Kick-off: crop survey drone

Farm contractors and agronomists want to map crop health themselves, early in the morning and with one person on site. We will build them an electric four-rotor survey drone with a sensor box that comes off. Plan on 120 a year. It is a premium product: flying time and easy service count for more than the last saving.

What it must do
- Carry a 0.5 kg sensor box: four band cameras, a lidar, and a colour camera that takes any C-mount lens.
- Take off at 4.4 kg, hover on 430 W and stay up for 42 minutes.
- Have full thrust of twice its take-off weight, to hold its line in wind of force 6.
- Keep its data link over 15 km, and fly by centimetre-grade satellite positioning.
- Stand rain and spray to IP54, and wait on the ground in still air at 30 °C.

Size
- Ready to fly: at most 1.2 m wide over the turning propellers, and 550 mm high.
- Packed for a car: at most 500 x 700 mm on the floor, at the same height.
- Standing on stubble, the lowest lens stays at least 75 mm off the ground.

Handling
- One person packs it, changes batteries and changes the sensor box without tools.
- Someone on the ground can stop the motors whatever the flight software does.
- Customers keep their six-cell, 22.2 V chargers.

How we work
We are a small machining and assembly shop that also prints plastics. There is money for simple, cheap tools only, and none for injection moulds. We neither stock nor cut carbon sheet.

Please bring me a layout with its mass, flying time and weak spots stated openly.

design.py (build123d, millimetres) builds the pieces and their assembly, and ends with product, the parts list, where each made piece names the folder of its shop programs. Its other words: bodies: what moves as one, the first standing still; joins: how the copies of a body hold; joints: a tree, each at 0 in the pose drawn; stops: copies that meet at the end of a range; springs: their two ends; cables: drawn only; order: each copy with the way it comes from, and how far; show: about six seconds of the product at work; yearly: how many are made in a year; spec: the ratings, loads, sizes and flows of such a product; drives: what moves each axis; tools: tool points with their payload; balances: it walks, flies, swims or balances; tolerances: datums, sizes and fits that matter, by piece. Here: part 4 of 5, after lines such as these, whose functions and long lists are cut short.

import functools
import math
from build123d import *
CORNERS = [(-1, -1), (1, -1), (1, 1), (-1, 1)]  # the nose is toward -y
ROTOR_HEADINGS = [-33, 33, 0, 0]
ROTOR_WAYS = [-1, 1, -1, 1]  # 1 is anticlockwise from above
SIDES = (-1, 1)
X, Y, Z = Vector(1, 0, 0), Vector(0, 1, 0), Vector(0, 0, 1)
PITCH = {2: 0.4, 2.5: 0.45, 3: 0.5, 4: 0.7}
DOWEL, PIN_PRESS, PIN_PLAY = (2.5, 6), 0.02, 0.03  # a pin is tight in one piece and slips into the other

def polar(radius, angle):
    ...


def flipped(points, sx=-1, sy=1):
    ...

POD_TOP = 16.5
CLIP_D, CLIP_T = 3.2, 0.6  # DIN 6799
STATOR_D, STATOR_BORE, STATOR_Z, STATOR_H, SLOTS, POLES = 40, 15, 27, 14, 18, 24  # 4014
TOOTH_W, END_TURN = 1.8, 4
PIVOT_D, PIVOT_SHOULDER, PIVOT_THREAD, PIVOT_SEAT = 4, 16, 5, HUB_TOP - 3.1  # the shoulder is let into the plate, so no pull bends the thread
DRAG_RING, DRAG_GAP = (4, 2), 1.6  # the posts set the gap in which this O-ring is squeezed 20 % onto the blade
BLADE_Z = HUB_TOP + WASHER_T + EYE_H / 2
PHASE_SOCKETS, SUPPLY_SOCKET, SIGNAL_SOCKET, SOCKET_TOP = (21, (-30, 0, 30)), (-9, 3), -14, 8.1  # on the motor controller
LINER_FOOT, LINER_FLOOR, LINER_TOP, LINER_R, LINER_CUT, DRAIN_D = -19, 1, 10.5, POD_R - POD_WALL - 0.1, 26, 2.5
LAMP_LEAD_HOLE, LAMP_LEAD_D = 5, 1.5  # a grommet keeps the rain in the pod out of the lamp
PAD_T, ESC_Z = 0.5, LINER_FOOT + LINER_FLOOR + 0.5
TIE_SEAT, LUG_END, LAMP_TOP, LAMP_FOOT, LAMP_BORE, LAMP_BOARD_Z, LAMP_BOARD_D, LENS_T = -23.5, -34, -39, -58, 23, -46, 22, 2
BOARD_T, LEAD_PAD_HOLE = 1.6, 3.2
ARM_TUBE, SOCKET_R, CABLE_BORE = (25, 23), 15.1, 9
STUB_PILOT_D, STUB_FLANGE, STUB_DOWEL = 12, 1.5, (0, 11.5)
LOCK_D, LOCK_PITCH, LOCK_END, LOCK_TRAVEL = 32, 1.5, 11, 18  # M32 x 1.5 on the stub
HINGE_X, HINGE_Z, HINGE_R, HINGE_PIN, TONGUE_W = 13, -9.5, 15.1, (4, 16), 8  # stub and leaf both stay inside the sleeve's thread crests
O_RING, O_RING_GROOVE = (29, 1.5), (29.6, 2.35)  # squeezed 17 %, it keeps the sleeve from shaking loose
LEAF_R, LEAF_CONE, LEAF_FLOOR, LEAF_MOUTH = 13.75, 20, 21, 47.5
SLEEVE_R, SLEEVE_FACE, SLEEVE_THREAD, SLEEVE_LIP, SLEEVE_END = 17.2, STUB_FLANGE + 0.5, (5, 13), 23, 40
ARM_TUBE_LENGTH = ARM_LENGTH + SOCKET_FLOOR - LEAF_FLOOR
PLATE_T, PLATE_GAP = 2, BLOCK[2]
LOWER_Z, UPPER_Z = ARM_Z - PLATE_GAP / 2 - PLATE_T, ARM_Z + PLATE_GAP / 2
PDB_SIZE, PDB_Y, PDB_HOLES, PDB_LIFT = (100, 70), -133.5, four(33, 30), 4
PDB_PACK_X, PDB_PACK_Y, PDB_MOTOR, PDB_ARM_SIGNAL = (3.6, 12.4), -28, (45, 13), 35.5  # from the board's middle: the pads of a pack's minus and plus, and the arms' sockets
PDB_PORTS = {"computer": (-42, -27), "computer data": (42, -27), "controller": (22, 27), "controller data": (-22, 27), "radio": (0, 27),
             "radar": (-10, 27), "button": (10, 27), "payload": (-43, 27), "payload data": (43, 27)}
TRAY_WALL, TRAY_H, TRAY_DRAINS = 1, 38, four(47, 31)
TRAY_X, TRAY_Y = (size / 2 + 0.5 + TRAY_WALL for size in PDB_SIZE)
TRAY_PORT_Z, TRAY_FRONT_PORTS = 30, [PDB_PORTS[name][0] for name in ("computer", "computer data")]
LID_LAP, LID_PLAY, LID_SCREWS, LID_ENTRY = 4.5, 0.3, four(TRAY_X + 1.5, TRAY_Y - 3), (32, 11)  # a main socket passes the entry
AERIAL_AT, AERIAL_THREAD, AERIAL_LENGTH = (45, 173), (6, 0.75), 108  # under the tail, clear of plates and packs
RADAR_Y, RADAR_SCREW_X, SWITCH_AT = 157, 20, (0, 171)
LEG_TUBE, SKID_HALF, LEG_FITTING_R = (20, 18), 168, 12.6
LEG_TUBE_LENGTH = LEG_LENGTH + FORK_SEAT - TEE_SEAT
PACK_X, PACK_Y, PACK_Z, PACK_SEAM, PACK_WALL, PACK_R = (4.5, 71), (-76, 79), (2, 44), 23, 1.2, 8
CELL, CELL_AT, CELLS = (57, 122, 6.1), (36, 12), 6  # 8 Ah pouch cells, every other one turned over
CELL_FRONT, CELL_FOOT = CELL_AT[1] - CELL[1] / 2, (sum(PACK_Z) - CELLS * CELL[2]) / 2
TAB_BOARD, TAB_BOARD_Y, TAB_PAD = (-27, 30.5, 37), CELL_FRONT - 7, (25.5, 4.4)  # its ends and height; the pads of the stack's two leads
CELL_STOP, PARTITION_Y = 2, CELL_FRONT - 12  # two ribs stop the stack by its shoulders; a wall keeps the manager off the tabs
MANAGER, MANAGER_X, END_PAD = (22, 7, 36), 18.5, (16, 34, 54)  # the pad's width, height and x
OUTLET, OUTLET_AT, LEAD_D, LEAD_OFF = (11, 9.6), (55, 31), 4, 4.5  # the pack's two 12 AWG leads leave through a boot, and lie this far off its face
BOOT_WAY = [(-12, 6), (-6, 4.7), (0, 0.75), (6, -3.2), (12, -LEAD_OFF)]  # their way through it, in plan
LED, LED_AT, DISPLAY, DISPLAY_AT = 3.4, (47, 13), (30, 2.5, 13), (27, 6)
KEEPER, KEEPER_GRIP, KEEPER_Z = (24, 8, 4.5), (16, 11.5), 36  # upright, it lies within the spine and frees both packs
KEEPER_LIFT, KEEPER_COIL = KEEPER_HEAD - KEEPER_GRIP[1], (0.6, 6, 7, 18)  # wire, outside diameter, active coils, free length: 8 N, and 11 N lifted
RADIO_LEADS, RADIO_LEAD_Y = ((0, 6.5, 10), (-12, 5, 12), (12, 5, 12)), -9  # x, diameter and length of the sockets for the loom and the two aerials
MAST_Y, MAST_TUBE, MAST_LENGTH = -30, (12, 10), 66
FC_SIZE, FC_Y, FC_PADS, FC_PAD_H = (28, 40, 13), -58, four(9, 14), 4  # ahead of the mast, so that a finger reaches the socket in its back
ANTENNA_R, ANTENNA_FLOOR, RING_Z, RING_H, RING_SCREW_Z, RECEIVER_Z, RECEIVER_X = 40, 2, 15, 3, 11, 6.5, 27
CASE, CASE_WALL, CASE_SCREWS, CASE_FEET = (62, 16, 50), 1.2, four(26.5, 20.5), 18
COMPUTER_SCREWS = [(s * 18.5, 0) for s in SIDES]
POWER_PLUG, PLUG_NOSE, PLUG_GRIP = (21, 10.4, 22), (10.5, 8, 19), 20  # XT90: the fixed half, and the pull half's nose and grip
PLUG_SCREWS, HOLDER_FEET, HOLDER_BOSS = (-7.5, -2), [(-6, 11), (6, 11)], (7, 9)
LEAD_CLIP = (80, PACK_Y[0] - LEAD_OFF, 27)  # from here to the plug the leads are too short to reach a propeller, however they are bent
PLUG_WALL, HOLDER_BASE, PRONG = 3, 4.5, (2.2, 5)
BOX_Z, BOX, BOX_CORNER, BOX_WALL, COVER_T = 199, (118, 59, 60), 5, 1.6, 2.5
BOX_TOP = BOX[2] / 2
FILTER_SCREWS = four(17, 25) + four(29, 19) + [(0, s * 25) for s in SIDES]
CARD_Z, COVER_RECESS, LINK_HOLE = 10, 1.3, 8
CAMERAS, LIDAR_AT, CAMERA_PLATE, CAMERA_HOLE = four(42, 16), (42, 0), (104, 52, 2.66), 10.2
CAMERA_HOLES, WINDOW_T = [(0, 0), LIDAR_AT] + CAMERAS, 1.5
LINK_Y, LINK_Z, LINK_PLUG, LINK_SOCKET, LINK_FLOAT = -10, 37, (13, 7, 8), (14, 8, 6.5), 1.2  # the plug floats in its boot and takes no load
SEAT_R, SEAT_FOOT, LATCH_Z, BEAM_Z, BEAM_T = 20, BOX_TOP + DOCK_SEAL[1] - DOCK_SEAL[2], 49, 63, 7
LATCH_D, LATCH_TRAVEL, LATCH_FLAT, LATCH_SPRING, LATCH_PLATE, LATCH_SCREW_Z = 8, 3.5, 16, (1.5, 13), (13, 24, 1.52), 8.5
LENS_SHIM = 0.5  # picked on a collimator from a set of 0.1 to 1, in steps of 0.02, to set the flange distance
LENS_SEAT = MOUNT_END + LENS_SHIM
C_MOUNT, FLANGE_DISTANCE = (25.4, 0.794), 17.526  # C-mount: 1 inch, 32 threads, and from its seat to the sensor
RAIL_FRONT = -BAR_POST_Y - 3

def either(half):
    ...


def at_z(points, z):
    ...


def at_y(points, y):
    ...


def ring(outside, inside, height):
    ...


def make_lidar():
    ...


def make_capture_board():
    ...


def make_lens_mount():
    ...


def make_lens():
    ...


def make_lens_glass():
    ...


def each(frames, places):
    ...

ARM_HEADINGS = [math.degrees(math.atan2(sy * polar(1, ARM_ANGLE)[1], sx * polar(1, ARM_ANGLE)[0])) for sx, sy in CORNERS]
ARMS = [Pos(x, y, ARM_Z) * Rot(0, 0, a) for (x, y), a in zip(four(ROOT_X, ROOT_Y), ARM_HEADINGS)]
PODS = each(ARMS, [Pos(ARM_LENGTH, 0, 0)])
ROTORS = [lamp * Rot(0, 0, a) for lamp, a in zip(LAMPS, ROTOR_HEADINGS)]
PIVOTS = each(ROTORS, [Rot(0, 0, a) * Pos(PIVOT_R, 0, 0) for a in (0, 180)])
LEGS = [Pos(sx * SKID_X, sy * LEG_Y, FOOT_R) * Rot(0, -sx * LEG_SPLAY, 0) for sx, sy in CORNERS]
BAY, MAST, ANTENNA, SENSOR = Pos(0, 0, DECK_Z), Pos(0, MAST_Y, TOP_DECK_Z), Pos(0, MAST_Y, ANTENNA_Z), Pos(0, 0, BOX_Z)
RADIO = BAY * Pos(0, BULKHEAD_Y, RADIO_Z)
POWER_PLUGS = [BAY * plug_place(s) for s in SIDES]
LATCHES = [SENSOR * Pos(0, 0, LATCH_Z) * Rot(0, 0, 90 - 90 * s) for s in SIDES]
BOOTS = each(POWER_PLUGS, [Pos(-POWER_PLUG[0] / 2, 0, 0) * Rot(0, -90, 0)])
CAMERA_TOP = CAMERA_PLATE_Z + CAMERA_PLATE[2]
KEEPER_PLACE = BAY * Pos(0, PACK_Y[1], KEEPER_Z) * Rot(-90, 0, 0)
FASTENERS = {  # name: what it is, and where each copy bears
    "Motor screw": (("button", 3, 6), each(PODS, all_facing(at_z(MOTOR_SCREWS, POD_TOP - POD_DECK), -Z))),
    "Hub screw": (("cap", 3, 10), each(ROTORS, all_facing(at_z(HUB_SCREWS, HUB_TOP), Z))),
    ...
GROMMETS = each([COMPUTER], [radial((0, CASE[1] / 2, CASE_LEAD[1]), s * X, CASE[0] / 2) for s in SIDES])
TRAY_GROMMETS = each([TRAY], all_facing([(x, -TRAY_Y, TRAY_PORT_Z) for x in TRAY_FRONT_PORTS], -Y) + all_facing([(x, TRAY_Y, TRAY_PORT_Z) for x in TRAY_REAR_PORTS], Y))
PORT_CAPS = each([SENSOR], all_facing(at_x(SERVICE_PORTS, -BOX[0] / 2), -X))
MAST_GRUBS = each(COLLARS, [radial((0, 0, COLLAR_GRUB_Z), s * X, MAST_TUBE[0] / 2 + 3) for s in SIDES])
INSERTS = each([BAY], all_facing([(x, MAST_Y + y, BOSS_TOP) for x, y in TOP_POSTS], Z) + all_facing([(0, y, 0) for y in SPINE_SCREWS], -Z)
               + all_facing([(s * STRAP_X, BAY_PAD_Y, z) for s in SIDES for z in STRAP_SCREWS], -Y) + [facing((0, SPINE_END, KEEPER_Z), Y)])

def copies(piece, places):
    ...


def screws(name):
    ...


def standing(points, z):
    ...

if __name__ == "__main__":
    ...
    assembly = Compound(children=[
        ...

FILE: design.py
        *copies(ring(CAMERA_HOLE - 0.2, 0, WINDOW_T), each([SENSOR], standing(CAMERA_HOLES[1:], -BOX_TOP))),  # Window
        SENSOR * Pos(*LIDAR_AT, CAMERA_TOP) * make_lidar(),  # Lidar-1
        SENSOR * Pos(0, 0, CARD_Z - 0.2) * make_capture_board(),  # Capture board-1
        SENSOR * Pos(0, 0, -BOX_TOP) * make_lens_mount(),  # Lens mount-1
        SENSOR * Pos(0, 0, -BOX_TOP - LENS_SEAT) * ring(28, C_MOUNT[0] + 0.1, LENS_SHIM),  # Lens shim-1
        SENSOR * Pos(0, 0, -BOX_TOP - LENS_SEAT) * make_lens(),  # Lens-1
        SENSOR * Pos(0, 0, -BOX_TOP - LENS_SEAT) * make_lens_glass(),  # Lens glass-1
        # screws
        *screws("Motor screw"),  # Motor screw
        *screws("Hub screw"),  # Hub screw
        *screws("Post screw"),  # Post screw
        *screws("Socket screw"),  # Socket screw
        *screws("Tie screw"),  # Tie screw
        *screws("Socket pin screw"),  # Socket pin screw
        *screws("Leaf pin screw"),  # Leaf pin screw
        *screws("Stub screw"),  # Stub screw
        *screws("Lower frame screw"),  # Lower frame screw
        *screws("Upper frame screw"),  # Upper frame screw
        *screws("Leg bolt"),  # Leg bolt

        *screws("Knee bolt"),  # Knee bolt
        *screws("Bracket screw"),  # Bracket screw
        *screws("Fork pin screw"),  # Fork pin screw
        *screws("Tee pin screw"),  # Tee pin screw
        *screws("Skid pin screw"),  # Skid pin screw
        *screws("Foot screw"),  # Foot screw
        *screws("Board screw"),  # Board screw
        *screws("Lid screw"),  # Lid screw
        *screws("Radar screw"),  # Radar screw
        *screws("Case screw"),  # Case screw
        *screws("Sink screw"),  # Sink screw
        *screws("Bridge screw"),  # Bridge screw
        *screws("Plug screw"),  # Plug screw
        *screws("Holder screw"),  # Holder screw
        *screws("Bay screw"),  # Bay screw
        *screws("Strap screw"),  # Strap screw
        *screws("Radio screw"),  # Radio screw
        *screws("Deck screw"),  # Deck screw
        *screws("Collar screw"),  # Collar screw
        *screws("Antenna screw"),  # Antenna screw
        *screws("Computer screw"),  # Computer screw
        *screws("Receiver screw"),  # Receiver screw
        *screws("Ring screw"),  # Ring screw
        *screws("Hanger screw"),  # Hanger screw
        *screws("Damper screw"),  # Damper screw
        *screws("Bar post screw"),  # Bar post screw
        *screws("Bar screw"),  # Bar screw
        *screws("Bar end screw"),  # Bar end screw
        *screws("Latch screw"),  # Latch screw
        *screws("Neck screw"),  # Neck screw
        *screws("Key screw"),  # Key screw
        *screws("Lens screw"),  # Lens screw
        *screws("Mount screw"),  # Mount screw
        *screws("Cover screw"),  # Cover screw
        *screws("Filter screw"),  # Filter screw
    ])


# ================================================================ the product
ALU, LAMINATE, NYLON = "aluminium 6061-T6", "phenolic laminate", "PA12"
BLACK, GREEN, SILVER, GOLD = "#1c1c1e anodised aluminium", "#17b04c anodised aluminium", "aluminium", "#d99a2b anodised aluminium"
CARBON, BLACK_PLASTIC, WHITE_PLASTIC, YELLOW = "#232325 plastic", "black plastic", "white plastic", "#f0b020 plastic"
STANDARDS = {"button": "ISO7380 M", "cap": "ISO4762 M", "pan": "TAPPING "}
MOTOR = "frameless outrunner motor 4014, 18 slots, 24 poles, 370 rpm/V, 22.2 V 500 W"


def made(folder, material, finish, **more):
    return {"folder": folder, "material": material, "finish": finish, **more}


def bought(what, finish, grams, **more):
    return {"bought": what, "finish": finish, "grams": grams, **more}


def carbon_tube(size, length):
    """Stock tube, cut to length and drilled for the pin screws by its supplier."""
    return bought(f"roll-wrapped carbon tube {size[0]} x {size[1]}, {length:g} long", CARBON, round(math.pi / 4 * (size[0] ** 2 - size[1] ** 2) * length * 1.55e-3, 1))


def thread(d, start, way, length, male=False, pitch=None):
    return {"male": male, "d": d, "pitch": pitch or PITCH[d], "from": list(Vector(start)), "to": list(Vector(start) + way * length)}


def names(piece, count, first=1):
    return [f"{piece}-{first + k}" for k in range(count)]


def share(piece, k, count=1):
    """The copies of a piece that belong to corner k."""
    return names(piece, count, k * count + 1)


def by_end(piece, k):
    return f"{'Front' if k < 2 else 'Rear'} {piece}-{k % 2 + 1}"


def blade_name(j):
    return f"Blade {'CCW' if ROTOR_WAYS[j // 2] > 0 else 'CW'}-{j // 4 * 2 + j % 2 + 1}"


def spot(frame, *point):
    return [round(v, 3) for v in (frame * Pos(*point)).position]


def heading(frame, way):
    return [round(v, 5) for v in (frame * Pos(way)).position - frame.position]


SHOULDER_SCREW = bought("low-head shoulder screw 4x16, M3x5", "blackened steel", 2.3, threads=[thread(3, (0, 0, -PIVOT_SHOULDER), -Z, PIVOT_THREAD, True)])
pieces = {
    "Lower plate": made("lower_plate", LAMINATE, CARBON),
    "Upper plate": made("upper_plate", LAMINATE, CARBON),
    "Frame post": made("frame_post", ALU, BLACK),
    "Side web": made("side_web", LAMINATE, CARBON),
    "Cross web": made("cross_web", LAMINATE, CARBON),
    "Leg block": made("leg_block", ALU, BLACK),
    "Power board": made("power_board", "FR4", BLACK_PLASTIC),
    "Board tray": made("board_tray", NYLON, BLACK_PLASTIC),
    "Board lid": made("board_lid", NYLON, BLACK_PLASTIC),
    "Front root block": made("root_block", ALU, SILVER),
    "Rear root block": made("root_block", ALU, BLACK),
    "Hinge stub": made("hinge_stub", ALU, GREEN, threads=[thread(LOCK_D, (LOCK_END, 0, 0), -X, LOCK_END - STUB_FLANGE - O_RING_GROOVE[1], True, LOCK_PITCH)]),
    "Hinge leaf": made("hinge_leaf", ALU, BLACK),
    "Lock sleeve": made("lock_sleeve", ALU, BLACK, threads=[thread(LOCK_D, (SLEEVE_THREAD[0], 0, 0), X, SLEEVE_THREAD[1] - SLEEVE_THREAD[0], False, LOCK_PITCH)]),
    "Pod socket": made("pod_socket", ALU, BLACK),
    "Saddle": made("saddle", NYLON, "#17b04c plastic"),
    "Pod": made("pod", ALU, BLACK),
    "Liner": made("liner", ALU, GREEN),
    "Tie spacer": made("tie_spacer", ALU, SILVER),
    "Lamp holder": made("lamp_holder", NYLON, BLACK_PLASTIC),
    "Lamp board": made("lamp_board", "FR4", WHITE_PLASTIC),
    "Front lamp barrel": made("lamp_barrel", ALU, GREEN),
    "Rear lamp barrel": made("lamp_barrel", ALU, SILVER),
    "Lamp lens": made("lamp_lens", "acrylic", "clear"),
    "Motor base": made("motor_base", ALU, BLACK),
    "Shaft": made("shaft", "stainless steel 420", "stainless steel"),
    "Bearing spacer": made("bearing_spacer", ALU, SILVER),
    "Bell": made("bell", ALU, BLACK),
    "Hub plate": made("hub_plate", "aluminium 7075-T6", BLACK),
    "Hub cap": made("hub_cap", ALU, BLACK),
    "Leg bracket": made("leg_bracket", ALU, BLACK),
    "Leg fork": made("leg_fork", ALU, BLACK),
    "Skid tee": made("skid_tee", ALU, BLACK),
    "Skid plug": made("skid_plug", NYLON, BLACK_PLASTIC),
    "Foot": made("foot", "rubber EPDM", "black rubber"),
    "Battery bay": made("battery_bay", NYLON, BLACK_PLASTIC),
    "Bay strap": made("bay_strap", ALU, BLACK),
    "Left pack tray": made("pack_tray_left", NYLON, WHITE_PLASTIC),
    "Left pack lid": made("pack_lid_left", NYLON, WHITE_PLASTIC),
    "Right pack tray": made("pack_tray_right", NYLON, WHITE_PLASTIC),
    "Right pack lid": made("pack_lid_right", NYLON, WHITE_PLASTIC),
    "Pack keeper": made("pack_keeper", ALU, BLACK),
    "Keeper spring": made("keeper_spring", "stainless steel 304", "stainless steel"),
    "Tab board": made("tab_board", "FR4", "green plastic"),
    "Radio cover": made("radio_cover", ALU, "#2b2e33 anodised aluminium"),
    "Gold spacer": made("gold_spacer", ALU, GOLD),
    "Top deck": made("top_deck", LAMINATE, CARBON),
    "Mast collar": made("mast_collar", ALU, BLACK),
    "Antenna base": made("antenna_base", NYLON, BLACK_PLASTIC),
    "Ground ring": made("ground_ring", ALU, GREEN),
    "Dome": made("dome", NYLON, WHITE_PLASTIC),
    "Computer case": made("computer_case", ALU, BLACK),
    "Heat sink": made("heat_sink", ALU, "#333437 anodised aluminium"),
    "Plug bridge": made("plug_bridge", NYLON, BLACK_PLASTIC),
    "Left plug holder": made("plug_holder_left", NYLON, BLACK_PLASTIC),
    "Right plug holder": made("plug_holder_right", NYLON, BLACK_PLASTIC),
    "Payload carrier": made("payload_carrier", NYLON, BLACK_PLASTIC),
    "Hanger": made("hanger", ALU, "#55575a anodised aluminium"),
    "Bar post": made("bar_post", ALU, SILVER),
    "Guide bar": made("guide_bar", "aluminium 7075-T6", BLACK),
    "Latch pin": made("latch_pin", "aluminium 7075-T6", SILVER),
    "Latch spring": made("latch_spring", "stainless steel 304", "stainless steel"),
    "Latch plate": made("latch_plate", "aluminium 5052-H32", SILVER),
    "Box shell": made("box_shell", "aluminium 6063-T6", GREEN),
    "Box cover": made("box_cover", ALU, GREEN),
    "Neck": made("neck", ALU, BLACK),
    "Dock seal": made("dock_seal", "foam", "black rubber"),
    "Camera plate": made("camera_plate", ALU, SILVER),
    "Lens mount": made("lens_mount", ALU, BLACK),
    "Arm tube": carbon_tube(ARM_TUBE, ARM_TUBE_LENGTH),
    "Leg tube": carbon_tube(LEG_TUBE, LEG_TUBE_LENGTH),
    "Skid tube": carbon_tube(ARM_TUBE, 2 * SKID_HALF),
    "Mast tube": carbon_tube(MAST_TUBE, MAST_LENGTH),
    "Blade CW": bought("carbon folding propeller blade 18 x 8, clockwise, bushed eye, balanced in pairs", "#4a4c50 plastic", 13.5),
    "Blade CCW": bought("carbon folding propeller blade 18 x 8, anticlockwise, bushed eye, balanced in pairs", "#4a4c50 plastic", 13.5),
    "Stator": bought(MOTOR, "steel", 48),
    "Winding": bought(MOTOR, "copper", 24),
    "Magnet ring": bought("frameless outrunner motor 4014, rotor ring with 24 neodymium magnets N42SH", "steel", 30),
    "Bearing outer ring": bought("ball bearing 694ZZ 4x11x4", "steel", 1.2),
    "Bearing inner ring": bought("ball bearing 694ZZ 4x11x4", "steel", 0.5),
    "Shim": bought("shim washer 4x6x0.5", "steel", 0.06),
    "E-clip": {"bought": f"DIN6799 {CLIP_D}"},
    "Mast grub screw": {"bought": "ISO4026 M3x3"},
    "Friction washer": {"bought": "NYLON M4"},
    "Blade O-ring": {"bought": f"ORING {DRAG_RING[0]}x{DRAG_RING[1]}"},
    "Sleeve O-ring": {"bought": f"ORING {O_RING[0]}x{O_RING[1]}"},
    "Pivot screw": SHOULDER_SCREW,
    "Drag cord": bought("NBR round cord 3, 90 Shore A, 20 long", "black rubber", 0.2, material="rubber"),
    **{f"{where} dowel": {"bought": f"ISO2338 {DOWEL[0]}x{DOWEL[1]}"} for where in ("Pod", "Stub", "Leg")},
    "Hinge pin": {"bought": f"ISO2338 {HINGE_PIN[0]}x{HINGE_PIN[1]}"},
    "Motor controller": bought("motor controller board, field-oriented, 22.2 V 40 A, coated, with lamp output and a gate-driver enable input, off when open", "#15161a plastic", 16),
    "Thermal pad": bought("thermal pad 23 x 0.5, adhesive", "grey plastic", 0.5, material="silicone"),
    "Arm fuse": bought("surface-mount fuse 25 A, 60 V, 10 x 3.1 x 3.1", WHITE_PLASTIC, 0.4),
    "Board nut": {"bought": "ISO10511 M3"},
    "Collar nut": {"bought": "ISO4032 M2.5"},
    "Insert": {"bought": "INSERT M3x4"},
    "Radar": bought("terrain radar 24 GHz, 5 V 1 W, serial", BLACK_PLASTIC, 30, threads=[thread(3, (s * RADAR_SCREW_X, 0, 0), -Z, 6) for s in SIDES]),
    "Arming button": bought("sealed latching push button, two make contacts, M8 panel thread", "#c0281e plastic", 2.5, threads=[thread(8, (0, 0, 0), -Z, 7, True, 0.75)]),
    "Button nut": {"bought": "ISO4035 M8x0.75"},
    "Cell": bought("lithium pouch cell, semi-solid, 3.7 V 8 Ah", "aluminium", 104),
    "Cell pad": bought("foam pad, adhesive", "black rubber", 1, material="foam"),
    "End pad": bought("foam pad 16 x 34 x 6, adhesive", "black rubber", 0.3, material="foam"),
    "Battery manager": bought("battery protection and management board 6S 60 A with 60 A fuse, balancer, thermistor input and a charge switch that limits to 8 A", "green plastic", 12),
    "Battery display": bought("battery gauge display 3.3 V", BLACK_PLASTIC, 2),
    "Charge lamp": bought("sealed indicator LED 3.3 V with square lens and flange", "#30343a plastic", 0.1),
    "Lead boot": bought("right-angled strain-relief bush for two leads 4, split, sealing", "black rubber", 1.2, material="rubber"),
    "Pack plug": bought("battery plug XT90, female, 90 A, anti-spark, with sheath", BLACK_PLASTIC, 8),
    "Keeper screw": SHOULDER_SCREW,
    "Radio": bought("data link radio 2.4 GHz, 7 to 28 V 4 W, 15 km, metal case, to 85 C, two aerial sockets, USB-C socket", "#3a3c40 plastic", 24),
    "Radio pad": bought("soft thermal pad 28 x 8 x 2, 3 W/m K, adhesive", "grey plastic", 1, material="silicone"),
    "Radio sign": bought("hot-surface sign ISO 7010 W017, polyester label 16 x 14, to 120 C", YELLOW, 0.1),
    "Mast plug": bought("latching plug JST GH, 4 poles: 5 V and CAN", WHITE_PLASTIC, 0.1),
    "Aerial": bought("dipole whip aerial 2.4 GHz, bulkhead mount", BLACK_PLASTIC, 5, threads=[thread(AERIAL_THREAD[0], (0, 0, 0), Z, 7, True, AERIAL_THREAD[1])]),
    "Aerial nut": {"bought": f"ISO4035 M{AERIAL_THREAD[0]}x{AERIAL_THREAD[1]}"},
    "Controller damper": bought("silicone gel damper 7 x 4, adhesive", "#e08020 plastic", 0.2, material="silicone"),
    "Flight controller": bought("flight controller 5 V 2.5 W with two supply inputs, two current inputs, CAN buses, inertial sensors and barometer", "#202226 plastic", 24),
    "Sunlight sensor": bought("sunlight sensor 5 V 0.3 W with light guide and diffuser", WHITE_PLASTIC, 6),
    "Deck bush": bought("nylon spacer 10 x 3.2 x 5", BLACK_PLASTIC, 0.4),
    "Receiver": bought("RTK receiver board with compass, 5 V 0.6 W", "green plastic", 11, threads=[thread(2.5, (s * RECEIVER_X, 0, 0), Z, 5) for s in SIDES]),
    "Patch antenna": bought("multi-band GNSS patch antenna 40 x 40", "#d8c8a8 plastic", 26),
    "Computer": bought("image computer module 12 V 6 W with soft thermal pad and two stand-offs", "green plastic", 18,
                       threads=[thread(2.5, p, -Y, 6) for p in at_y(COMPUTER_SCREWS, CASE[1] - CASE_WALL)]),
    "Data port": bought("sealed USB-C panel socket", "steel", 3),
    "USB plug": bought("USB-C plug, right-angled, moulded onto the image link", BLACK_PLASTIC, 2),
    "Power plug": bought("battery socket XT90, male, 90 A, panel mount", YELLOW, 7, threads=[thread(2.5, (x, POWER_PLUG[1] / 2, 0), -Y, 6) for x in PLUG_SCREWS]),
    "Plug boot": bought("adhesive-lined heat-shrink boot", "black rubber", 0.6, material="rubber"),
    "Damper": bought("hollow silicone damper ball 12 x 10, 0.7 N/mm", "black rubber", 0.4, material="silicone"),
    "Hanger washer": bought("large washer 2.7 x 10 x 0.8", "stainless steel", 0.45),
    "Link plug": bought("floating docking plug, overmoulded, 24 poles: 12 V, USB 3, CAN and shutter lines", BLACK_PLASTIC, 2),
    "Link boot": bought("soft rubber boot for the floating docking plug", "black rubber", 0.5, material="rubber"),
    "Link socket": bought("sealed docking socket, 24 poles, with entry funnel", BLACK_PLASTIC, 2),
    "Rail plug": bought("in-line connector, 2 poles, 15 A", YELLOW, 1.2),
    "Payload power plug": bought("in-line connector pair, 4 poles: 12 V and trigger", YELLOW, 2.5),
    "Payload data plug": bought("in-line shielded data connector, 4 poles: CAN and time mark", "steel", 2),
    "Vent filter": bought("membrane vent filter in a frame, IP54", BLACK_PLASTIC, 3, threads=[thread(2, p, Y, 3) for p in at_y(FILTER_SCREWS, 0)]),
    "Guide pad": bought("self-adhesive glide pad 13 x 29, ramped ends", BLACK_PLASTIC, 1),
    "Camera": bought("global-shutter camera module with band filter, 3.3 V 0.4 W", BLACK_PLASTIC, 8),
    "Colour camera": bought("global-shutter colour camera module without lens, 3.3 V 0.4 W", BLACK_PLASTIC, 6),
    "Window": bought("coated glass window 10 x 1.5", "clear", 0.3),
    "Lidar": bought("lidar range finder 5 V 0.4 W", BLACK_PLASTIC, 6),
    "Capture board": bought("five-channel camera capture board 12 V 2 W, with 3.3 V and 5 V outputs", "green plastic", 28),
    "Hinge bush": bought("nylon cable bush 9 x 8 x 15.5", BLACK_PLASTIC, 0.25),
    "Leaf bush": bought("nylon cable bush 9 x 8 x 8", BLACK_PLASTIC, 0.15),
    "Pod bush": bought("nylon cable bush 9 x 8 x 8", BLACK_PLASTIC, 0.15),
    "Grommet": bought("rubber grommet 5 x 3.5", "black rubber", 0.1, material="rubber"),
    "Tray grommet": bought("slit membrane grommet 5, for leads of 2 to 3.5", "black rubber", 0.1, material="rubber"),
    "Lamp grommet": bought("sealing membrane grommet 5, for a lead of 1.5", "black rubber", 0.1, material="rubber"),
    "Entry grommet": bought("split cable entry grommet 32 x 11, four holes 4", "black rubber", 1.4, material="rubber"),
    "Port cap": bought("rubber blanking plug 5", "black rubber", 0.1, material="rubber"),
    "Lens glass": bought("C-mount lens 8 mm, its glass", "clear", 8),
    "Lens shim": bought("C-mount spacer ring, picked from a set", "brass", 0.4),
    "Lens": bought("C-mount lens 8 mm", "#161618 plastic", 34, threads=[thread(C_MOUNT[0], (0, 0, 0), Z, 3.8, True, C_MOUNT[1])]),
    **{name: {"bought": f"{STANDARDS[kind]}{d}x{length}", "finish": "stainless steel" if d == 4 or name.endswith(("pin screw", "end screw", "Lens screw")) else "blackened steel"}
       for name, ((kind, d, length), _) in FASTENERS.items()},
}

# ---------------------------------------------------------------- bodies, joints and joins
bodies, joints, joins, stops, drives = {"frame": ["Lower plate-1"]}, [], [], [], []
LOCK_TURN, BLADE_FOLD, BLADE_STOW = 360 * (LOCK_END - SLEEVE_THREAD[0]) / LOCK_PITCH, 90, 70
for k, (arm, rotor) in enumerate(zip(ARMS, ROTORS)):
    n = k + 1
    one = lambda *kinds: [f"{kind}-{n}" for kind in kinds]
    bodies[f"arm {n}"] = (one("Hinge leaf", "Leaf bush", "Drag cord", "Arm tube", "Pod socket", "Saddle", "Pod bush", "Pod", "Liner", "Lamp grommet", "Thermal pad", "Motor controller", "Lamp holder", "Lamp board", "Lamp lens", "Motor base", "Stator", "Winding")
                          + [by_end("lamp barrel", k)] + share("Bearing outer ring", k, 2) + share("Motor screw", k, 4) + share("Socket screw", k, 4) + share("Tie screw", k, 2) + share("Tie spacer", k, 2)
                          + share("Pod dowel", k, 2) + share("Socket pin screw", k, 6) + share("Leaf pin screw", k, 4))
    bodies[f"sleeve {n}"] = one("Lock sleeve")
    bodies[f"rotor {n}"] = (one("Bell", "Shaft", "Bearing spacer", "Shim", "Magnet ring", "Hub plate", "Hub cap")
                            + [c for kind in ("Bearing inner ring", "E-clip", "Hub screw", "Post screw", "Pivot screw", "Friction washer", "Blade O-ring") for c in share(kind, k, 2)])
    across = (ARM_HEADINGS[k] + 90 - ROTOR_HEADINGS[k]) % 360 * ROTOR_WAYS[k]  # the hub across the arm, its blades laid along the tube
    joints += [
        {"name": f"fold {n}", "type": "hinge", "on": "frame", "moves": f"arm {n}", "at": spot(arm, HINGE_X, 0, HINGE_Z), "axis": heading(arm, Y), "range": [0, 90],
         "holds_by": one("Lock sleeve", "Hinge stub"), "after": {f"lock {n}.turn": LOCK_TURN, f"lock {n}.slide": LOCK_TRAVEL, f"rotor {n}": across, f"blade {2 * n - 1}": BLADE_STOW, f"blade {2 * n}": -BLADE_STOW}},
        {"name": f"lock {n}", "type": "turn-slide", "on": f"arm {n}", "moves": f"sleeve {n}", "at": spot(arm, LEAF_CONE, 0, 0), "axis": heading(arm, X), "range": {"slide": [0, LOCK_TRAVEL]},
         "holds_by": one("Sleeve O-ring", "Lock sleeve")},
        {"name": f"rotor {n}", "type": "hinge", "on": f"arm {n}", "moves": f"rotor {n}", "at": spot(rotor, 0, 0, STATOR_Z), "axis": [0, 0, ROTOR_WAYS[k]]},
    ]
    stops += [{"joint": f"fold {n}", "at": at, "between": one("Hinge leaf", "Hinge stub")} for at in (0, 90)]
    stops += [{"joint": f"lock {n}.slide", "at": at, "between": [f"Lock sleeve-{n}", c]} for at, c in ((0, f"Hinge leaf-{n}"), (LOCK_TRAVEL, f"Leaf pin screw-{4 * n}"))]
    drives.append({"joint": f"rotor {n}", "by": one("Stator", "Magnet ring"), "rated": 0.3, "peak": 0.6, "speed": 36000})
    for j in (2 * k, 2 * k + 1):
        bodies[f"blade {j + 1}"] = [blade_name(j)]
        joints.append({"name": f"blade {j + 1}", "type": "hinge", "on": f"rotor {n}", "moves": f"blade {j + 1}", "at": spot(PIVOTS[j], 0, 0, BLADE_Z), "axis": [0, 0, 1],
                       "range": [-BLADE_FOLD, BLADE_FOLD], "holds_by": [f"Blade O-ring-{j + 1}", blade_name(j)]})
    joins += [[*one(a, b), "glue"] for a, b in (("Stator", "Motor base"), ("Magnet ring", "Bell"), ("Arm tube", "Hinge leaf"), ("Arm tube", "Pod socket"), ("Thermal pad", "Liner"),
                                                ("Motor controller", "Thermal pad"), ("Lamp board", "Lamp holder"), ("Saddle", "Pod"), ("Leg tube", "Leg fork"), ("Leg tube", "Skid tee"))]
    joins += [[by_end("lamp barrel", k), c, "glue"] for c in one("Lamp holder", "Lamp lens")]
    joins += [[*one(a, b), "glue"] for a, b in (("Hinge bush", "Hinge stub"), ("Leaf bush", "Hinge leaf"), ("Pod bush", "Pod socket"), ("Drag cord", "Hinge leaf"))]
    joins += [[*one(a, b), "press"] for a, b in (("Shaft", "Bell"), ("Hinge pin", "Hinge stub"), ("Stub dowel", "Hinge stub"))]
    joins.append([*one("Lamp grommet", "Liner"), "snap"])
    joins.append([f"Arm fuse-{n}", "Power board-1", "solder"])
    joins += [[c, f"{host}-{n}", "press"] for kind, host in (("Pod dowel", "Pod socket"), ("Leg dowel", "Leg block")) for c in share(kind, k, 2)]
    joins += [[f"Damper-{j}", c, "press"] for j in (n, n + 4) for c in ("Payload carrier-1", f"Hanger-{n}")]
    joins += [[c, f"Motor base-{n}", "press"] for c in share("Bearing outer ring", k, 2)]
    joins += [[f"{kind}-{n}", f"Skid tube-{1 + (CORNERS[k][0] > 0)}", how] for kind, how in (("Skid tee", "glue"), ("Skid plug", "glue"), ("Foot", "press"))]
    joins += [[f"Controller damper-{n}", c, "glue"] for c in ("Battery bay-1", "Flight controller-1")] + [[f"Guide pad-{n}", f"Box cover-{k // 2 + 1}", "glue"]]  # self-adhesive
for k, hand in enumerate(("Left", "Right")):
    n, stack = k + 1, [f"{hand} pack tray-1", f"Cell pad-{k + 1}"] + share("Cell", k, CELLS)
    joins += [[a, b, "glue"] for a, b in zip(stack, stack[1:])]  # double-sided tape between the cells
    joins += [[c, f"Tab board-{n}", "solder"] for c in stack[2:]] + [[f"End pad-{n}", stack[3], "glue"]]
    joins += [[c, stack[0], "glue"] for c in (f"Battery manager-{n}", f"Battery display-{n}", f"Charge lamp-{n}", f"{hand} pack lid-1")]
    joins += [[f"Lead boot-{n}", f"{hand} pack lid-1", "snap"], [f"Plug boot-{n}", f"Power plug-{n}", "glue"], [f"Radio pad-{n}", "Radio-1", "glue"]]
    joins.append([f"Pack plug-{n}", f"Power plug-{n}", "press"])  # its sprung contacts hold it, and it pulls out by hand
    bodies[f"latch pin {n}"] = [f"Latch pin-{n}"]
    joints.append({"name": f"latch {n}", "type": "slide", "on": "frame", "moves": f"latch pin {n}", "at": spot(LATCHES[k], LATCH_FLAT, 0, 0), "axis": heading(LATCHES[k], -X), "range": [0, LATCH_TRAVEL]})
    stops += [{"joint": f"latch {n}", "at": at, "between": [f"Latch pin-{n}", c]} for at, c in ((0, f"Latch plate-{n}"), (LATCH_TRAVEL, "Payload carrier-1"))]
bodies["keeper"] = ["Pack keeper-1"]
joints.append({"name": "keeper", "type": "turn-slide", "on": "frame", "moves": "keeper", "at": spot(KEEPER_PLACE, 0, 0, KEEPER[2] / 2), "axis": [0, 1, 0], "range": {"slide": [0, KEEPER_LIFT]},
               "after": {"keeper.slide": KEEPER_LIFT}, "holds_by": ["Pack keeper-1", "Right pack lid-1"]})
stops += [{"joint": "keeper.slide", "at": at, "between": ["Pack keeper-1", c]} for at, c in ((0, "Right pack lid-1"), (KEEPER_LIFT, "Keeper screw-1"))]
bodies["sensor box"] = (["Box shell-1", "Neck-1", "Key screw-1", "Link socket-1", "Dock seal-1", "Camera plate-1", "Lidar-1", "Capture board-1", "Lens mount-1", "Lens shim-1", "Lens screw-1", "Lens-1", "Lens glass-1"]
                        + ["Colour camera-1"] + names("Camera", 4) + names("Window", 5) + names("Port cap", len(PORT_CAPS)) + names("Box cover", 2)
                        + names("Vent filter", 2) + names("Guide pad", 4) + names("Neck screw", 4) + names("Mount screw", 4) + names("Cover screw", 8) + names("Filter screw", 2 * len(FILTER_SCREWS)))
joints.append({"name": "payload", "type": "slide", "on": "frame", "moves": "sensor box", "at": spot(SENSOR, 0, 0, LATCH_Z), "axis": [0, 0, -1], "range": [0, 70], "comes_out": True,
               "after": {"latch 1": LATCH_TRAVEL, "latch 2": LATCH_TRAVEL}, "holds_by": ["Latch pin-1", "Neck-1"]})
stops.append({"joint": "payload", "at": 0, "between": ["Neck-1", "Payload carrier-1"]})
joins += [[c, "Battery bay-1", "press"] for c in names("Insert", len(INSERTS))]  # knurled, and melted in with a hot tip
joins += [[c, "Camera plate-1", "glue"] for c in names("Camera", 4) + ["Colour camera-1", "Lidar-1"]] + [[c, "Box shell-1", "glue"] for c in names("Window", 5)]
joins += [[c, plate, "glue"] for c in names("Side web", 2) + names("Cross web", 4) for plate in ("Lower plate-1", "Upper plate-1")]
joins += [["Mast tube-1", c, "glue"] for c in names("Mast collar", 2)]
joins += [[c, "Payload carrier-1", "glue"] for c in names("Rail plug", 2) + ["Payload power plug-1", "Payload data plug-1", "Link boot-1"]]  # one half of each mated pair is bonded
joins += [["USB plug-1", "Data port-1", "press"], ["Mast plug-1", "Flight controller-1", "press"], ["Mast plug-2", "Receiver-1", "press"]]  # latched by their own springs
joins += [["Radio-1", "Battery bay-1", "glue"], ["Sunlight sensor-1", "Ground ring-1", "glue"], ["Patch antenna-1", "Ground ring-1", "glue"]]  # mounting tape, which peels off
joins += [["Dome-1", c, "glue"] for c in ("Ground ring-1", "Sunlight sensor-1")]
joins.append(["Radio sign-1", "Radio cover-1", "glue"])  # self-adhesive
joins += [["Data port-1", "Computer case-1", "glue"], ["Link socket-1", "Box shell-1", "glue"], ["Dock seal-1", "Box shell-1", "glue"], ["Link plug-1", "Link boot-1", "glue"]]
joins += [[c, "Computer case-1", "snap"] for c in names("Grommet", 2)]
joins += [[c, "Board tray-1", "snap"] for c in names("Tray grommet", len(TRAY_GROMMETS))] + [["Entry grommet-1", "Board lid-1", "snap"]]
joins += [[c, "Box shell-1", "snap"] for c in names("Port cap", len(PORT_CAPS))]
joins.append(["Lens glass-1", "Lens-1", "glue"])  # the lens is bought whole, with its glass in it


# ---------------------------------------------------------------- order of assembly
def put(what, way=None, travel=60):
    step = {"put": [what] if isinstance(what, str) else list(what)}
    return step if way is None else {**step, "from": [round(v, 5) for v in way], "travel": travel}


def drive_in(piece, first=0, count=None, places=None, travel=None):
    """Steps for screws, each along its own axis; those that point the same way go in together."""
    size, places = (None, places) if places else FASTENERS[piece]
    ways = {}
    for k in range(first, first + count if count else len(places)):
        ways.setdefault(tuple(heading(places[k], Z)), []).append(f"{piece}-{k + 1}")
    return [put(group, way, travel or size[2] + 4) for way, group in ways.items()]


def group(name, *steps):
    return {"group": name, "steps": [s for step in steps for s in (step if isinstance(step, list) else [step])]}


def arm_steps(k):
    n, out, side = k + 1, heading(ARMS[k], X), heading(ARMS[k], Y)
    back, clip = [-v for v in out], heading(ROTORS[k], -X)
    bearing = lambda i: [f"Bearing outer ring-{2 * k + i}", f"Bearing inner ring-{2 * k + i}"]
    return [
        group(f"shaft {n}", put(f"Shaft-{n}"), put(f"E-clip-{2 * n}", clip, 25)),
        group(f"bell {n}", put(f"Bell-{n}"), put(f"@shaft {n}", Z), put(f"Magnet ring-{n}", -Z), put(f"Shim-{n}", -Z)),  # then balanced on its shaft, to G2.5
        group(f"motor {n}", put(f"Motor base-{n}"), put(bearing(1), -Z), put(f"Bearing spacer-{n}", Z), put(bearing(2), Z), put([f"Stator-{n}", f"Winding-{n}"], Z), put(f"@bell {n}", Z),
              put(f"E-clip-{2 * n - 1}", clip, 25)),
        group(f"liner {n}", put(f"Liner-{n}"), put(f"Lamp grommet-{n}", -Z, 6), put(f"Thermal pad-{n}", Z), put(f"Motor controller-{n}", Z), put(share("Tie spacer", k, 2), Z)),
        group(f"lamp barrel {n}", put(by_end("lamp barrel", k)), put(f"Lamp lens-{n}", Z)),
        group(f"lamp {n}", put(f"Lamp holder-{n}"), put(f"Lamp board-{n}", -Z)),
        group(f"socket {n}", put(f"Pod socket-{n}"), put(share("Pod dowel", k, 2), out, 12), put(f"Pod bush-{n}", back)),
        group(f"pod {n}", put(f"Pod-{n}"), put(f"Saddle-{n}", back), put(f"@socket {n}", back), drive_in("Socket screw", 4 * k, 4), put(f"@motor {n}", Z), drive_in("Motor screw", 4 * k, 4),
              put(f"@liner {n}", -Z), put(f"@lamp {n}", -Z), drive_in("Tie screw", 2 * k, 2), put(f"@lamp barrel {n}", -Z)),
        group(f"leaf {n}", put(f"Hinge leaf-{n}"), put(f"Drag cord-{n}", side, 30), put(f"Leaf bush-{n}", out)),
        group(f"arm {n}", put(f"Hinge stub-{n}"), put(f"Stub dowel-{n}", back, 12), put(f"Sleeve O-ring-{n}", out), put(f"@leaf {n}", out), put(f"Hinge pin-{n}", side, 40), put(f"Lock sleeve-{n}", out),
              put(by_end("root block", k), back), drive_in("Stub screw", 4 * k, 4), put(f"Hinge bush-{n}", back), put(f"Arm tube-{n}", out), drive_in("Leaf pin screw", 4 * k, 4), put(f"@pod {n}", out),
              drive_in("Socket pin screw", 6 * k, 6)),
        group(f"leg block {n}", put(f"Leg block-{n}"), put(share("Leg dowel", k, 2), -Z, 12)),
    ]


def gear_steps(side):
    steps = [put(f"Skid tube-{side + 1}")]
    for k in (side, 3 - side):
        n, end, up = k + 1, Y * CORNERS[k][1], heading(LEGS[k], Z)
        steps += [put(f"Skid tee-{n}", end, 80), drive_in("Skid pin screw", k, 1), put(f"Skid plug-{n}", end), put(f"Foot-{n}", end), drive_in("Foot screw", k, 1), put(f"Leg tube-{n}", up),
                  drive_in("Tee pin screw", 3 * k, 3), put(f"Leg fork-{n}", up), drive_in("Fork pin screw", 3 * k, 3), put(f"Leg bracket-{n}", up), drive_in("Knee bolt", k, 1), drive_in("Bracket screw", k, 1)]
    return group(f"gear {side + 1}", *steps)


def pack_steps(k, hand):
    """The inner leads are soldered in the open tray; the lid comes down along the two long ones, and boot and plug go onto them last."""
    n = k + 1
    return [group(f"stack {n}", put(f"Cell pad-{n}"), [put(c, Z) for c in share("Cell", k, CELLS)], put(f"Tab board-{n}", -Y, 20), put(f"End pad-{n}", Y, 20)),
            group(f"pack {n}", put(f"{hand} pack tray-1"), {"put": [f"Battery display-{n}"], "path": [[0, -4, 0], [0, 0, 40]]}, {"put": [f"Charge lamp-{n}"], "path": [[0, 4, 0], [0, 0, 40]]},
                  put(f"@stack {n}", Z), put(f"Battery manager-{n}", Z), put(f"{hand} pack lid-1", Z), put(f"Lead boot-{n}", -Y, 20))]


def propeller_steps(k):
    """Built and balanced on the bench; its two hub screws are captive under the cap."""
    n = k + 1
    return [group(f"propeller {n}", put(f"Hub plate-{n}"), drive_in("Hub screw", 2 * k, 2), put(share("Friction washer", k, 2), Z), put([blade_name(2 * k), blade_name(2 * k + 1)], Z),
                  put(share("Blade O-ring", k, 2), Z), put(f"Hub cap-{n}", Z), put(share("Pivot screw", k, 2), Z, 25), drive_in("Post screw", 2 * k, 2)),
            put(f"@propeller {n}", Z)]


order = [
    *[step for k in range(4) for step in arm_steps(k)], gear_steps(0), gear_steps(1), *pack_steps(0, "Left"), *pack_steps(1, "Right"),
    group("computer", put("Computer case-1"), {"put": ["Data port-1"], "path": [[0, 0, 13], [0, -30, 0]]}, drive_in("Grommet", places=GROMMETS, travel=6),
          put("Computer-1", -Y), drive_in("Computer screw"), put("Heat sink-1", -Y), drive_in("Sink screw")),
    group("carrier", put("Payload carrier-1"), put("Link boot-1", -Z), put("Link plug-1", Z), put(names("Rail plug", 2) + ["Payload power plug-1", "Payload data plug-1"], -Y),
          *[[put(f"{kind}-{k + 1}", X * s) for kind in ("Latch spring", "Latch pin", "Latch plate")] for k, s in enumerate(SIDES)], drive_in("Latch screw"),
          put(names("Damper", 4), Z), put(names("Damper", 4, 5), -Z), put(names("Hanger", 4), Z), put(names("Hanger washer", 4), -Z), drive_in("Damper screw"),
          put(names("Bar post", 4), -Z), drive_in("Bar post screw"), put(names("Guide bar", 4), -Z), drive_in("Bar screw"), drive_in("Bar end screw")),
    group("bay", put("Battery bay-1"), drive_in("Insert", places=INSERTS, travel=15), put(names("Bay strap", 2), -Y), drive_in("Strap screw"), put("Radio-1", -Y), put(names("Radio pad", 2), -Y), put("Radio cover-1", -Y), put("Radio sign-1", Z),
          drive_in("Radio screw"), put(names("Controller damper", 4), Z), put("Flight controller-1", Z)),
    group("upper deck", put("Upper plate-1"), put("Arming button-1", Z), put("Button nut-1", -Z), put("@bay", Z), drive_in("Bay screw"),
          put(["Left plug holder-1", "Right plug holder-1"], Z), drive_in("Holder screw")),
    *[group(f"main socket {k + 1}", put(f"Power plug-{k + 1}"), drive_in("Plug boot", k, 1, BOOTS, 10)) for k in range(2)],
    group("tray", put("Board tray-1"), drive_in("Tray grommet", places=TRAY_GROMMETS, travel=6)),
    group("board", put("Power board-1"), put(names("Arm fuse", 4), Z)),
    group("lid", put("Board lid-1"), put("Entry grommet-1", Z, 10)),
    group("mast", put("Top deck-1"), put("Mast collar-1", Z), drive_in("Collar screw"), put(names("Collar nut", 2), -Z), put("Mast tube-1", Z), drive_in("Mast grub screw", 0, 2, MAST_GRUBS, 15)),
    group("ground plane", put("Ground ring-1"), put("Sunlight sensor-1", -Z)),
    group("receiver", put("Receiver-1"), put("Mast plug-2", -Z, 10)),
    group("antenna", put("Antenna base-1"), put("Mast collar-2", -Z), drive_in("Antenna screw"), put(names("Collar nut", 2, 3), Z), put("@receiver", Z), drive_in("Receiver screw"),
          put("@ground plane", Z), drive_in("Ring screw"), put("Patch antenna-1", Z), put("Dome-1", Z)),
    group("cameras", put("Camera plate-1"), put(names("Camera", 4) + ["Colour camera-1", "Lidar-1"], Z)),
    *[group(f"cover {k + 1}", put(f"Box cover-{k + 1}"), put(f"Vent filter-{k + 1}", -s * Y), drive_in("Filter screw", len(FILTER_SCREWS) * k, len(FILTER_SCREWS)), put(share("Guide pad", k, 2), s * Y)) for k, s in enumerate(SIDES)],
    group("lens", put("Lens-1"), put("Lens glass-1", -Z)),  # bought whole
    group("sensor box", put("Box shell-1"), put(names("Window", 5), -Z), drive_in("Port cap", places=PORT_CAPS, travel=6), put("Link socket-1", Z), put("Dock seal-1", Z), put("Neck-1", Z), drive_in("Neck screw"), drive_in("Key screw"),
          put("@cameras", -Y, 80), put("Lens mount-1", -Z), drive_in("Mount screw"), put("Lens shim-1", -Z), put("@lens", -Z), drive_in("Lens screw"),
          put("Capture board-1", -Y, 80), put("@cover 1", -Y), put("@cover 2", Y), drive_in("Cover screw")),
    put("Lower plate-1"), put("@tray", Z), put("@board", Z), *drive_in("Board screw"), put(names("Board nut", 4), -Z), put(names("Aerial", 2), -Z), put(names("Aerial nut", 2), Z),
    put("Radar-1", -Z), *drive_in("Radar screw"), put("@computer", Z), *drive_in("Case screw"),
    put(names("Frame post", 8), Z), *[put(f"@arm {k + 1}", Z, 120) for k in range(4)], *drive_in("Lower frame screw"),
    put("@carrier", -Z), *drive_in("Hanger screw"), put(names("Side web", 2), Z), put(names("Cross web", 4), Z), *[put(f"@leg block {k + 1}", Z) for k in range(4)],
    put("@upper deck", Z), *drive_in("Upper frame screw"), put("@gear 1", -Z), put("@gear 2", -Z), *drive_in("Leg bolt"),
    {"put": ["@lid"], "path": [[0, 0, LID_LAP + 0.5], [0, -12, 0], [0, 0, 70]]}, *drive_in("Lid screw"), *[put(f"@main socket {k + 1}", Z) for k in range(2)], *drive_in("Plug screw"),
    put(names("Gold spacer", 8), Z), put("Plug bridge-1", Z), *drive_in("Bridge screw"), put(names("Deck bush", 6), Z), put("@mast", Z), *drive_in("Deck screw"),
    # the receiver's lead drops down the mast as the antenna goes on, and is then plugged into the controller from the tail
    put("@antenna", Z), *drive_in("Mast grub screw", 2, 2, MAST_GRUBS, 15), put("Mast plug-1", Y, 70), put("USB plug-1", -Z, 20),
    # with its plug out and the keeper upright, each pack slides out along its dovetail; it has no joint of its own
    put("@pack 1", Y, 280), put("@pack 2", Y, 280), put("Pack keeper-1", Y), put("Keeper spring-1", Y), put("Keeper screw-1", Y, 30),
    *[put(f"Pack plug-{k + 1}", heading(plug, X), 15) for k, plug in enumerate(POWER_PLUGS)],
    {**put("@sensor box", -Z, 75), "aside": {f"Latch pin-{k + 1}": [-s * LATCH_TRAVEL, 0, 0] for k, s in enumerate(SIDES)}},
    *[step for k in range(4) for step in propeller_steps(k)],
]

# Rails
#   22.2 V, 21 A in hover and 70 A at full thrust: two 6S 8 Ah packs. In each, the tab board puts the cells in series and hands the stack's two leads, seven balance taps and
#     a thermistor to the fused manager; from there 12 AWG leads run through a 90 A connector to the power board (J1, J2), each pack through a shunt of its own.
#     The packs lie in parallel; each manager's charge switch holds the current from a fuller pack to 8 A.
#     Power board J3 to J6, 16 AWG, 20 A peak each, behind a 25 A fuse each (F8 to F11): the four 40 A motor controllers, which drive the three phases and the lamp of their pod.
#     Fuses F1 to F3, 2 A each: one converter each. Fuse F4, 1 A: the radio (J15).
#   12 V 1 A, power board U1: image computer (J11, resettable fuse F5) and payload (J18, resettable fuse F6); the capture board makes the cameras' 3.3 V and the lidar's 5 V.
#   5 V 0.7 A, power board U2: the flight controller's first input (J13). The controller feeds and reads receiver and sunlight sensor.
#   5 V 1 A, power board U3: its second input (J13), the radar (J16, resettable fuse F7) and the two current amplifiers.
# Control
#   Flight controller (J14) to the motor controllers (J7 to J10) on a CAN bus of their own; a second one serves computer (J12) and payload (J19); no encoders and no brakes.
#   Radio and radar have a serial line each; trigger (J18) and time mark (J19) go to the payload through 1 k resistors. Two coaxial leads run from the radio to the aerials.
#   The controller reads each pack's current (J13, 50 mV an ampere). It takes off only if both give current at idle, and counts the charge used of each; if one drops out in flight,
#     it holds the other to 55 A and lands.
#   The button (J17), 90 mm clear of the propellers, has two contacts side by side. Closed, they give 5 V from either rail to the gate drivers' enable inputs, each arm (J7 to J10)
#     through a 10 k resistor of its own. An open button, plug or core means stop, whatever the flight controller does, and a short in one arm doesn't reach the other three.
#     Each motor controller reports its enable input over CAN.
#   The radio's kill command makes the flight controller stop them; pulling the two main plugs cuts the supply.
RED, DARK, WHITE, ORANGE = "#d8281c rubber", "black rubber", "#ececec plastic", "#e07a20 rubber"

PDB_TOP, PORT_Z, LID_Z = (LOWER_Z + PLATE_T + z for z in (PDB_LIFT + BOARD_T, TRAY_PORT_Z, TRAY_H))
ARM_CORES = [(3, RED, 2, 1.3), (3, DARK, -2, 1.3), (2, WHITE, 0, -1.8)]  # diameter, colour, and place in the bore: plus, minus, and CAN with the enable line


def directions(way):
    along = [(b - a).normalized() for a, b in zip(way, way[1:])]
    return [along[0], *((a + b).normalized() for a, b in zip(along, along[1:])), along[-1]]


def cable(d, colour, *runs):
    """runs: (body, points), one after the other."""
    way = [(body, Vector(p)) for body, points in runs for p in points]
    return {"d": d, "finish": colour, "through": [[body, [round(v, 2) for v in p], [round(v, 3) for v in t]] for (body, p), t in zip(way, directions([p for _, p in way]))]}


def on_board(x, y, rise=10):
    return [(x, PDB_Y + y, PDB_TOP), (x, PDB_Y + y, PDB_TOP + rise)]


def over_sill(start, end, spring=357):
    """From a socket of the power board, in a half circle over the tray's sill to a place on the board's plan."""
    a, b = Vector(start[0], PDB_Y + start[1], spring), Vector(end[0], PDB_Y + end[1], spring)
    r = (b - a).length / 2
    rise = min(r, LID_Z - 2 - spring)
    return on_board(*start) + [(a + b) / 2 + (a - b).normalized() * u * r + Z * v * rise for u, v in (polar(1, angle) for angle in range(0, 181, 45))]


def through_wall(name):
    """From a socket of the power board out through its grommet."""
    x, y = PDB_PORTS[name]
    way, r = math.copysign(1, y), TRAY_Y - abs(y)
    return on_board(x, y) + [(x, PDB_Y + y + way * (r - u), PORT_Z - r + v) for u, v in (polar(r, angle) for angle in (0, 30, 60, 90))] + [(x, PDB_Y + way * (TRAY_Y + 2), PORT_Z)]


def in_frame(frame, *points):
    return [spot(frame, *p) for p in points]


def beside(points, first, last, across, up=0.0, more=0):
    """One core of a loom: the loom's middle line, moved across and up. The way across turns evenly from first to last, and by so many degrees more."""
    way, sides = [Vector(p) for p in points], [Vector(first)]
    ahead = directions(way)
    for t in ahead:
        sides.append((sides[-1] - t * t.dot(sides[-1])).normalized())
    twist = more + math.degrees(math.atan2(sides[-1].cross(Vector(last)).dot(ahead[-1]), sides[-1].dot(Vector(last))))
    sides = [side.rotate(Axis((0, 0, 0), t), twist * k / (len(way) - 1)) for k, (side, t) in enumerate(zip(sides[1:], ahead))]
    return [p + side * across + t.cross(side) * up for p, side, t in zip(way, sides, ahead)]


# A fold draws 17 mm of the arm's loom out of the frame, and lowering a liner 25; these loops hold 35 mm and more.
# Through the hinge a braided sleeve binds the three cores, so they push back into the frame as one; only the cores are drawn
DROP_X = 63  # between the tray's sill and its skirt
FRONT_LOOP = [(62.5, -144, 346.5), (60, -135.5, 338), (59, -133, 328.5), (58.5, -137, 320.5), (58, -146, 317), (57, -154.5, 321), (56.5, -158.5, 330.5), (58.5, -157.5, 340.5), (63.5, -158, 346.5)]
REAR_LOOP = [(62, -119, 349), (58, -112, 342), (56, -100, 341), (53, -80, 342), (54, -58, 350), (62, -28, 358), (62, 0, 358), (22, 33, 356), (18, 56, 354), (26, 80, 353), (30, 108, 352), (46, 144, 350)]
PACK_LOOP = [(85.5, -80.3, 396), (92, -77.5, 398), (97, -71, 402.5), (101, -63, 409), (108.5, -57.5, 413), (119, -58, 412.5), (125.5, -66, 406), (123.5, -77, 396)]
TO_LID = [(74, -131, 379), (64, -142, 379), (52, -153, 382), (38, -160, 386)]
PLUGGED_Z = ESC_Z + SOCKET_TOP
cables = []
for k, ((sx, sy), arm, pod) in enumerate(zip(CORNERS, ARMS, PODS)):
    body, row = f"arm {k + 1}", sy * PDB_MOTOR[1]
    loop = flipped([(DROP_X, PDB_Y + row, 357), (DROP_X, PDB_Y + row, 354)] + (FRONT_LOOP if sy < 0 else REAR_LOOP), sx) + in_frame(arm, (-28, 0, 0), (-14, 0, 0), (4, 0, 0))
    for d, colour, y, z in ARM_CORES:
        arch = over_sill((sx * (PDB_MOTOR[0] if y else PDB_ARM_SIGNAL), row - 1.25 * y * sx), (sx * (DROP_X - z), row - y * sx))
        x, across = (SUPPLY_SOCKET[0], math.copysign(SUPPLY_SOCKET[1], y)) if y else (SIGNAL_SOCKET, 0)
        cables.append(cable(d, colour, ("frame", arch + beside(loop, -sx * Y, heading(arm, Y), y, z)[2:]),
                            (body, in_frame(arm, (23, y, z), (110, y, z)) + in_frame(pod, (-42, y, z), (-27, y, z), (x - 4, 0.9 * across, z - 3), (x, across, PLUGGED_Z)))))
    for angle, swing in zip(PHASE_SOCKETS[1], (25.5, 22.3, 19)):  # a third of a turn round the pod is their slack
        coil = ((PHASE_SOCKETS[0], 0, PLUGGED_Z), (21.5, 10, -3), (swing, 45, 2), (swing, 85, 4), (22.3, 113, 9), (22.3, 120, POD_TOP), (20.5, 120, 21.5), (17.5, 120, STATOR_Z - END_TURN + 1.5))
        cables.append(cable(3, ORANGE, (body, in_frame(pod, *[(*polar(r, angle + a), z) for r, a, z in coil]))))
    cables.append(cable(LAMP_LEAD_D, DARK, (body, in_frame(pod, (0, 12, ESC_Z + 4.1), (0, 12, -8), (0, 6, -2), (0, 0, -8), (0, 0, LINER_FOOT), (0, 0, LAMP_BOARD_Z)))))
MANAGER_FACE, PACK_MIDDLE, TAB_FACE = PARTITION_Y - MANAGER[1], sum(PACK_Z) / 2, TAB_BOARD_Y - BOARD_T
LEAD_Y, MANAGER_END = MANAGER_FACE - LEAD_D / 2, MANAGER_X + MANAGER[0] / 2 - 5  # the heavy leads are soldered flat onto the manager's bus bars
for s, plug in zip(SIDES, POWER_PLUGS):
    in_pack = lambda *points: in_frame(BAY, *flipped(points, s))
    (x, z), mouth, plug_up = OUTLET_AT, POWER_PLUG[0] / 2, heading(plug, s * Z)
    outward = in_pack((MANAGER_END, LEAD_Y, z), *[(x + u, PACK_Y[0] + v, z) for u, v in [(-15, BOOT_WAY[0][1])] + BOOT_WAY], *[(LEAD_CLIP[0] + u, *LEAD_CLIP[1:]) for u in either(PRONG[1] / 2)])
    pull_end = in_frame(plug, (mouth + PLUG_GRIP + 3, 0, 0), (mouth + PLUG_GRIP, 0, 0))
    inward = in_frame(plug, (-mouth - 8, 0, 0), (-mouth - 11, 0, 0)) + flipped(TO_LID, s)
    for colour, up, pad_x in ((DARK, 2, PDB_PACK_X[0]), (RED, -2, PDB_PACK_X[1])):
        # from the manager through boot and fork to the pull half, and from the fixed half on to the power board
        cables.append(cable(LEAD_D, colour, ("frame", [Vector(p) + Z * up for p in outward[:-1]] + beside(outward[-2:] + flipped(PACK_LOOP, s) + pull_end, Z, -Vector(plug_up), up)[1:])))
        r = 14 + up
        down = [(s * (pad_x + r - u), PDB_Y + PDB_PACK_Y, LID_Z + 2.5 + v) for u, v in (polar(r, angle) for angle in (90, 45, 0))]
        cables.append(cable(LEAD_D, colour, ("frame", beside(inward, -Vector(plug_up), -Z, up, more=-180 * s) + down + on_board(s * pad_x, PDB_PACK_Y, 30)[::-1])))
    for colour, side in ((RED, s), (DARK, -s)):  # from the tab board to the manager
        x, z, r = CELL_AT[0] + TAB_PAD[0], PACK_MIDDLE + side * TAB_PAD[1], TAB_FACE - LEAD_Y
        bend = [(x - r + u, TAB_FACE - v, z - 0.07 * angle) for angle, (u, v) in ((angle, polar(r, angle)) for angle in (0, 15, 50, 90))]
        cables.append(cable(LEAD_D, colour, ("frame", in_pack(*bend, (MANAGER_END + 12, LEAD_Y, z - 8), (MANAGER_END, LEAD_Y, z - 8)))))
    ribbon = [(CELL_AT[0], TAB_FACE), (CELL_AT[0], TAB_FACE - 6), (CELL_AT[0] - 1.5, MANAGER_FACE + 1), (CELL_AT[0] - 5, MANAGER_FACE - 0.6), (MANAGER_END, MANAGER_FACE - 0.6)]
    cables.append(cable(1.2, WHITE, ("frame", in_pack(*at_z(ribbon, PACK_MIDDLE + 1.5)))))  # balance taps and thermistor
    z = DISPLAY_AT[1] + 11.5
    cables.append(cable(1, ORANGE, ("frame", in_pack(*at_z([(7.5, MANAGER_FACE + 1), (6.6, PARTITION_Y - 1), (6.6, CELL_FRONT), (6.6, 66), (6.6, 71), (8, 75.3), (12, 76.5)], z)))))  # to the display
    cables.append(cable(1, ORANGE, ("frame", in_pack((LED_AT[0] - 3, PACK_Y[0] + 2, LED_AT[1]), (32, -73.3, 14), (22, -71, 15), (MANAGER_X - 2, MANAGER_FACE, 15)))))  # to the charge lamp
    # the image computer's supply and data leads
    to_computer = [(39.5, -180, 361), (37.5, -189, 350), (45, -196, 345), (54.5, -199, 350), (56, -197.5, 361), (47.5, -195, 368.5), (37, -195, 369), (33, -195, 369), (21, -195, 369)]
    cables.append(cable(3.5, RED, ("frame", through_wall("computer" if s < 0 else "computer data") + flipped(to_computer, s))))
    # the flight controller's supply and CAN looms
    to_controller = [(23, -90, 366), (25, -87, 375), (26.7, -86, 392), (26.7, -85, 410), (25, -78, 423), (19, -70, 427), (FC_SIZE[0] / 2, -68, 427)]
    cables.append(cable(2.5, ORANGE, ("frame", through_wall("controller data" if s < 0 else "controller") + flipped(to_controller, s))))
RAIL_Y, RAIL_Z_UP = RAIL_FRONT - 3, BOX_Z + BEAM_Z + 2
TO_RAIL = [(64.5, -105, 346), (65, -99, 330), (67, -80, 306), (73, -58, 288), (76.5, -45, 274), (68, -40, 265.5), (58, RAIL_Y, RAIL_Z_UP), (55.5, RAIL_Y, RAIL_Z_UP)]
HANGING_LOOP = [(64.5, -111, 346), (66, -108, 328), (79, -88, 302), (89, -48, 274), (89.5, -28, 253), (85, -25, 242), (76, -24, 238), (67, -24, 242), (62, -26, 253), (58, -30, 272),
                (46, -35, 284), (31, -38, 285), (23, RAIL_Y, 277), (21, RAIL_Y, 271)]
PORT_TO_PAYLOAD = {-1: PDB_PORTS["payload"], 1: PDB_PORTS["payload data"]}
LINK_TOP = BOX_Z + LINK_Z + LINK_PLUG[2]
TO_LINK = [(5.5, -38, 270), (4, -31.5, 275), (5, -21.5, 273.5), (4, -13, 263), (4, LINK_Y, 252)]
LINK_SLEEVED = [(56, -50, 248), (36, -56, 250), (18, -62, 255), (5, -57, 261), (0, -44, RAIL_Z_UP), (0, RAIL_FRONT + 5, RAIL_Z_UP)]
MAST_LOOP = [(-7, -22, 426), (-1, -14, 424), (9.5, -10, 422), (18, -15, 420), (19.5, -24, 419.5), (13.5, -30.5, 421.5), (3.5, -31.5, 427)]
cables += [
    cable(2.5, DARK, ("frame", through_wall("radio") + in_frame(RADIO, (0, RADIO_LEAD_Y - 2.6, -33.4), (0, RADIO_LEAD_Y, -27), (0, RADIO_LEAD_Y, -23)))),
    *[cable(1.8, DARK, ("frame", in_frame(RADIO, (s * 12, RADIO_LEAD_Y, -25), (s * 12, RADIO_LEAD_Y, -32))
                        + flipped([(12.5, -87, 353), (9, -80, 344), (7, -60, 344), (7, 80, 347), (24, 150, 353), (39, 168, 354), (*AERIAL_AT, 347), (*AERIAL_AT, LOWER_Z + 7)], s))) for s in SIDES],
    # down to the payload: supply on one side, data on the other, each with a loop of slack for the dampers
    *[cable(3.5, RED, ("frame", over_sill((x, y + 1.5), (s * 64.5, y + 1)) + flipped(TO_RAIL, s))) for s, (x, y) in PORT_TO_PAYLOAD.items()],
    # the trigger and time-mark looms hang beside them
    *[cable(3.5, DARK, ("frame", over_sill((x, y - 2.5), (s * 64.5, y - 4)) + flipped(HANGING_LOOP + [(21, RAIL_Y, RAIL_Z_UP + 4.75 - s / 4)], s))) for s, (x, y) in PORT_TO_PAYLOAD.items()],
    *[cable(3, DARK, ("frame", [(s * 47.5, RAIL_Y - 1.5, RAIL_Z_UP), (s * 42.5, RAIL_Y - 1.5, RAIL_Z_UP), (s * x, RAIL_Y, RAIL_Z_UP)])) for s, x in ((-1, 29), (1, 26.5))],
    *[cable(2.5, DARK, ("frame", [(x, RAIL_Y, RAIL_Z_UP), (x - s, RAIL_Y, RAIL_Z_UP), *flipped(TO_LINK, s), (s * 4, LINK_Y, LINK_TOP)])) for s, x in ((-1, -13), (1, 15.5))],
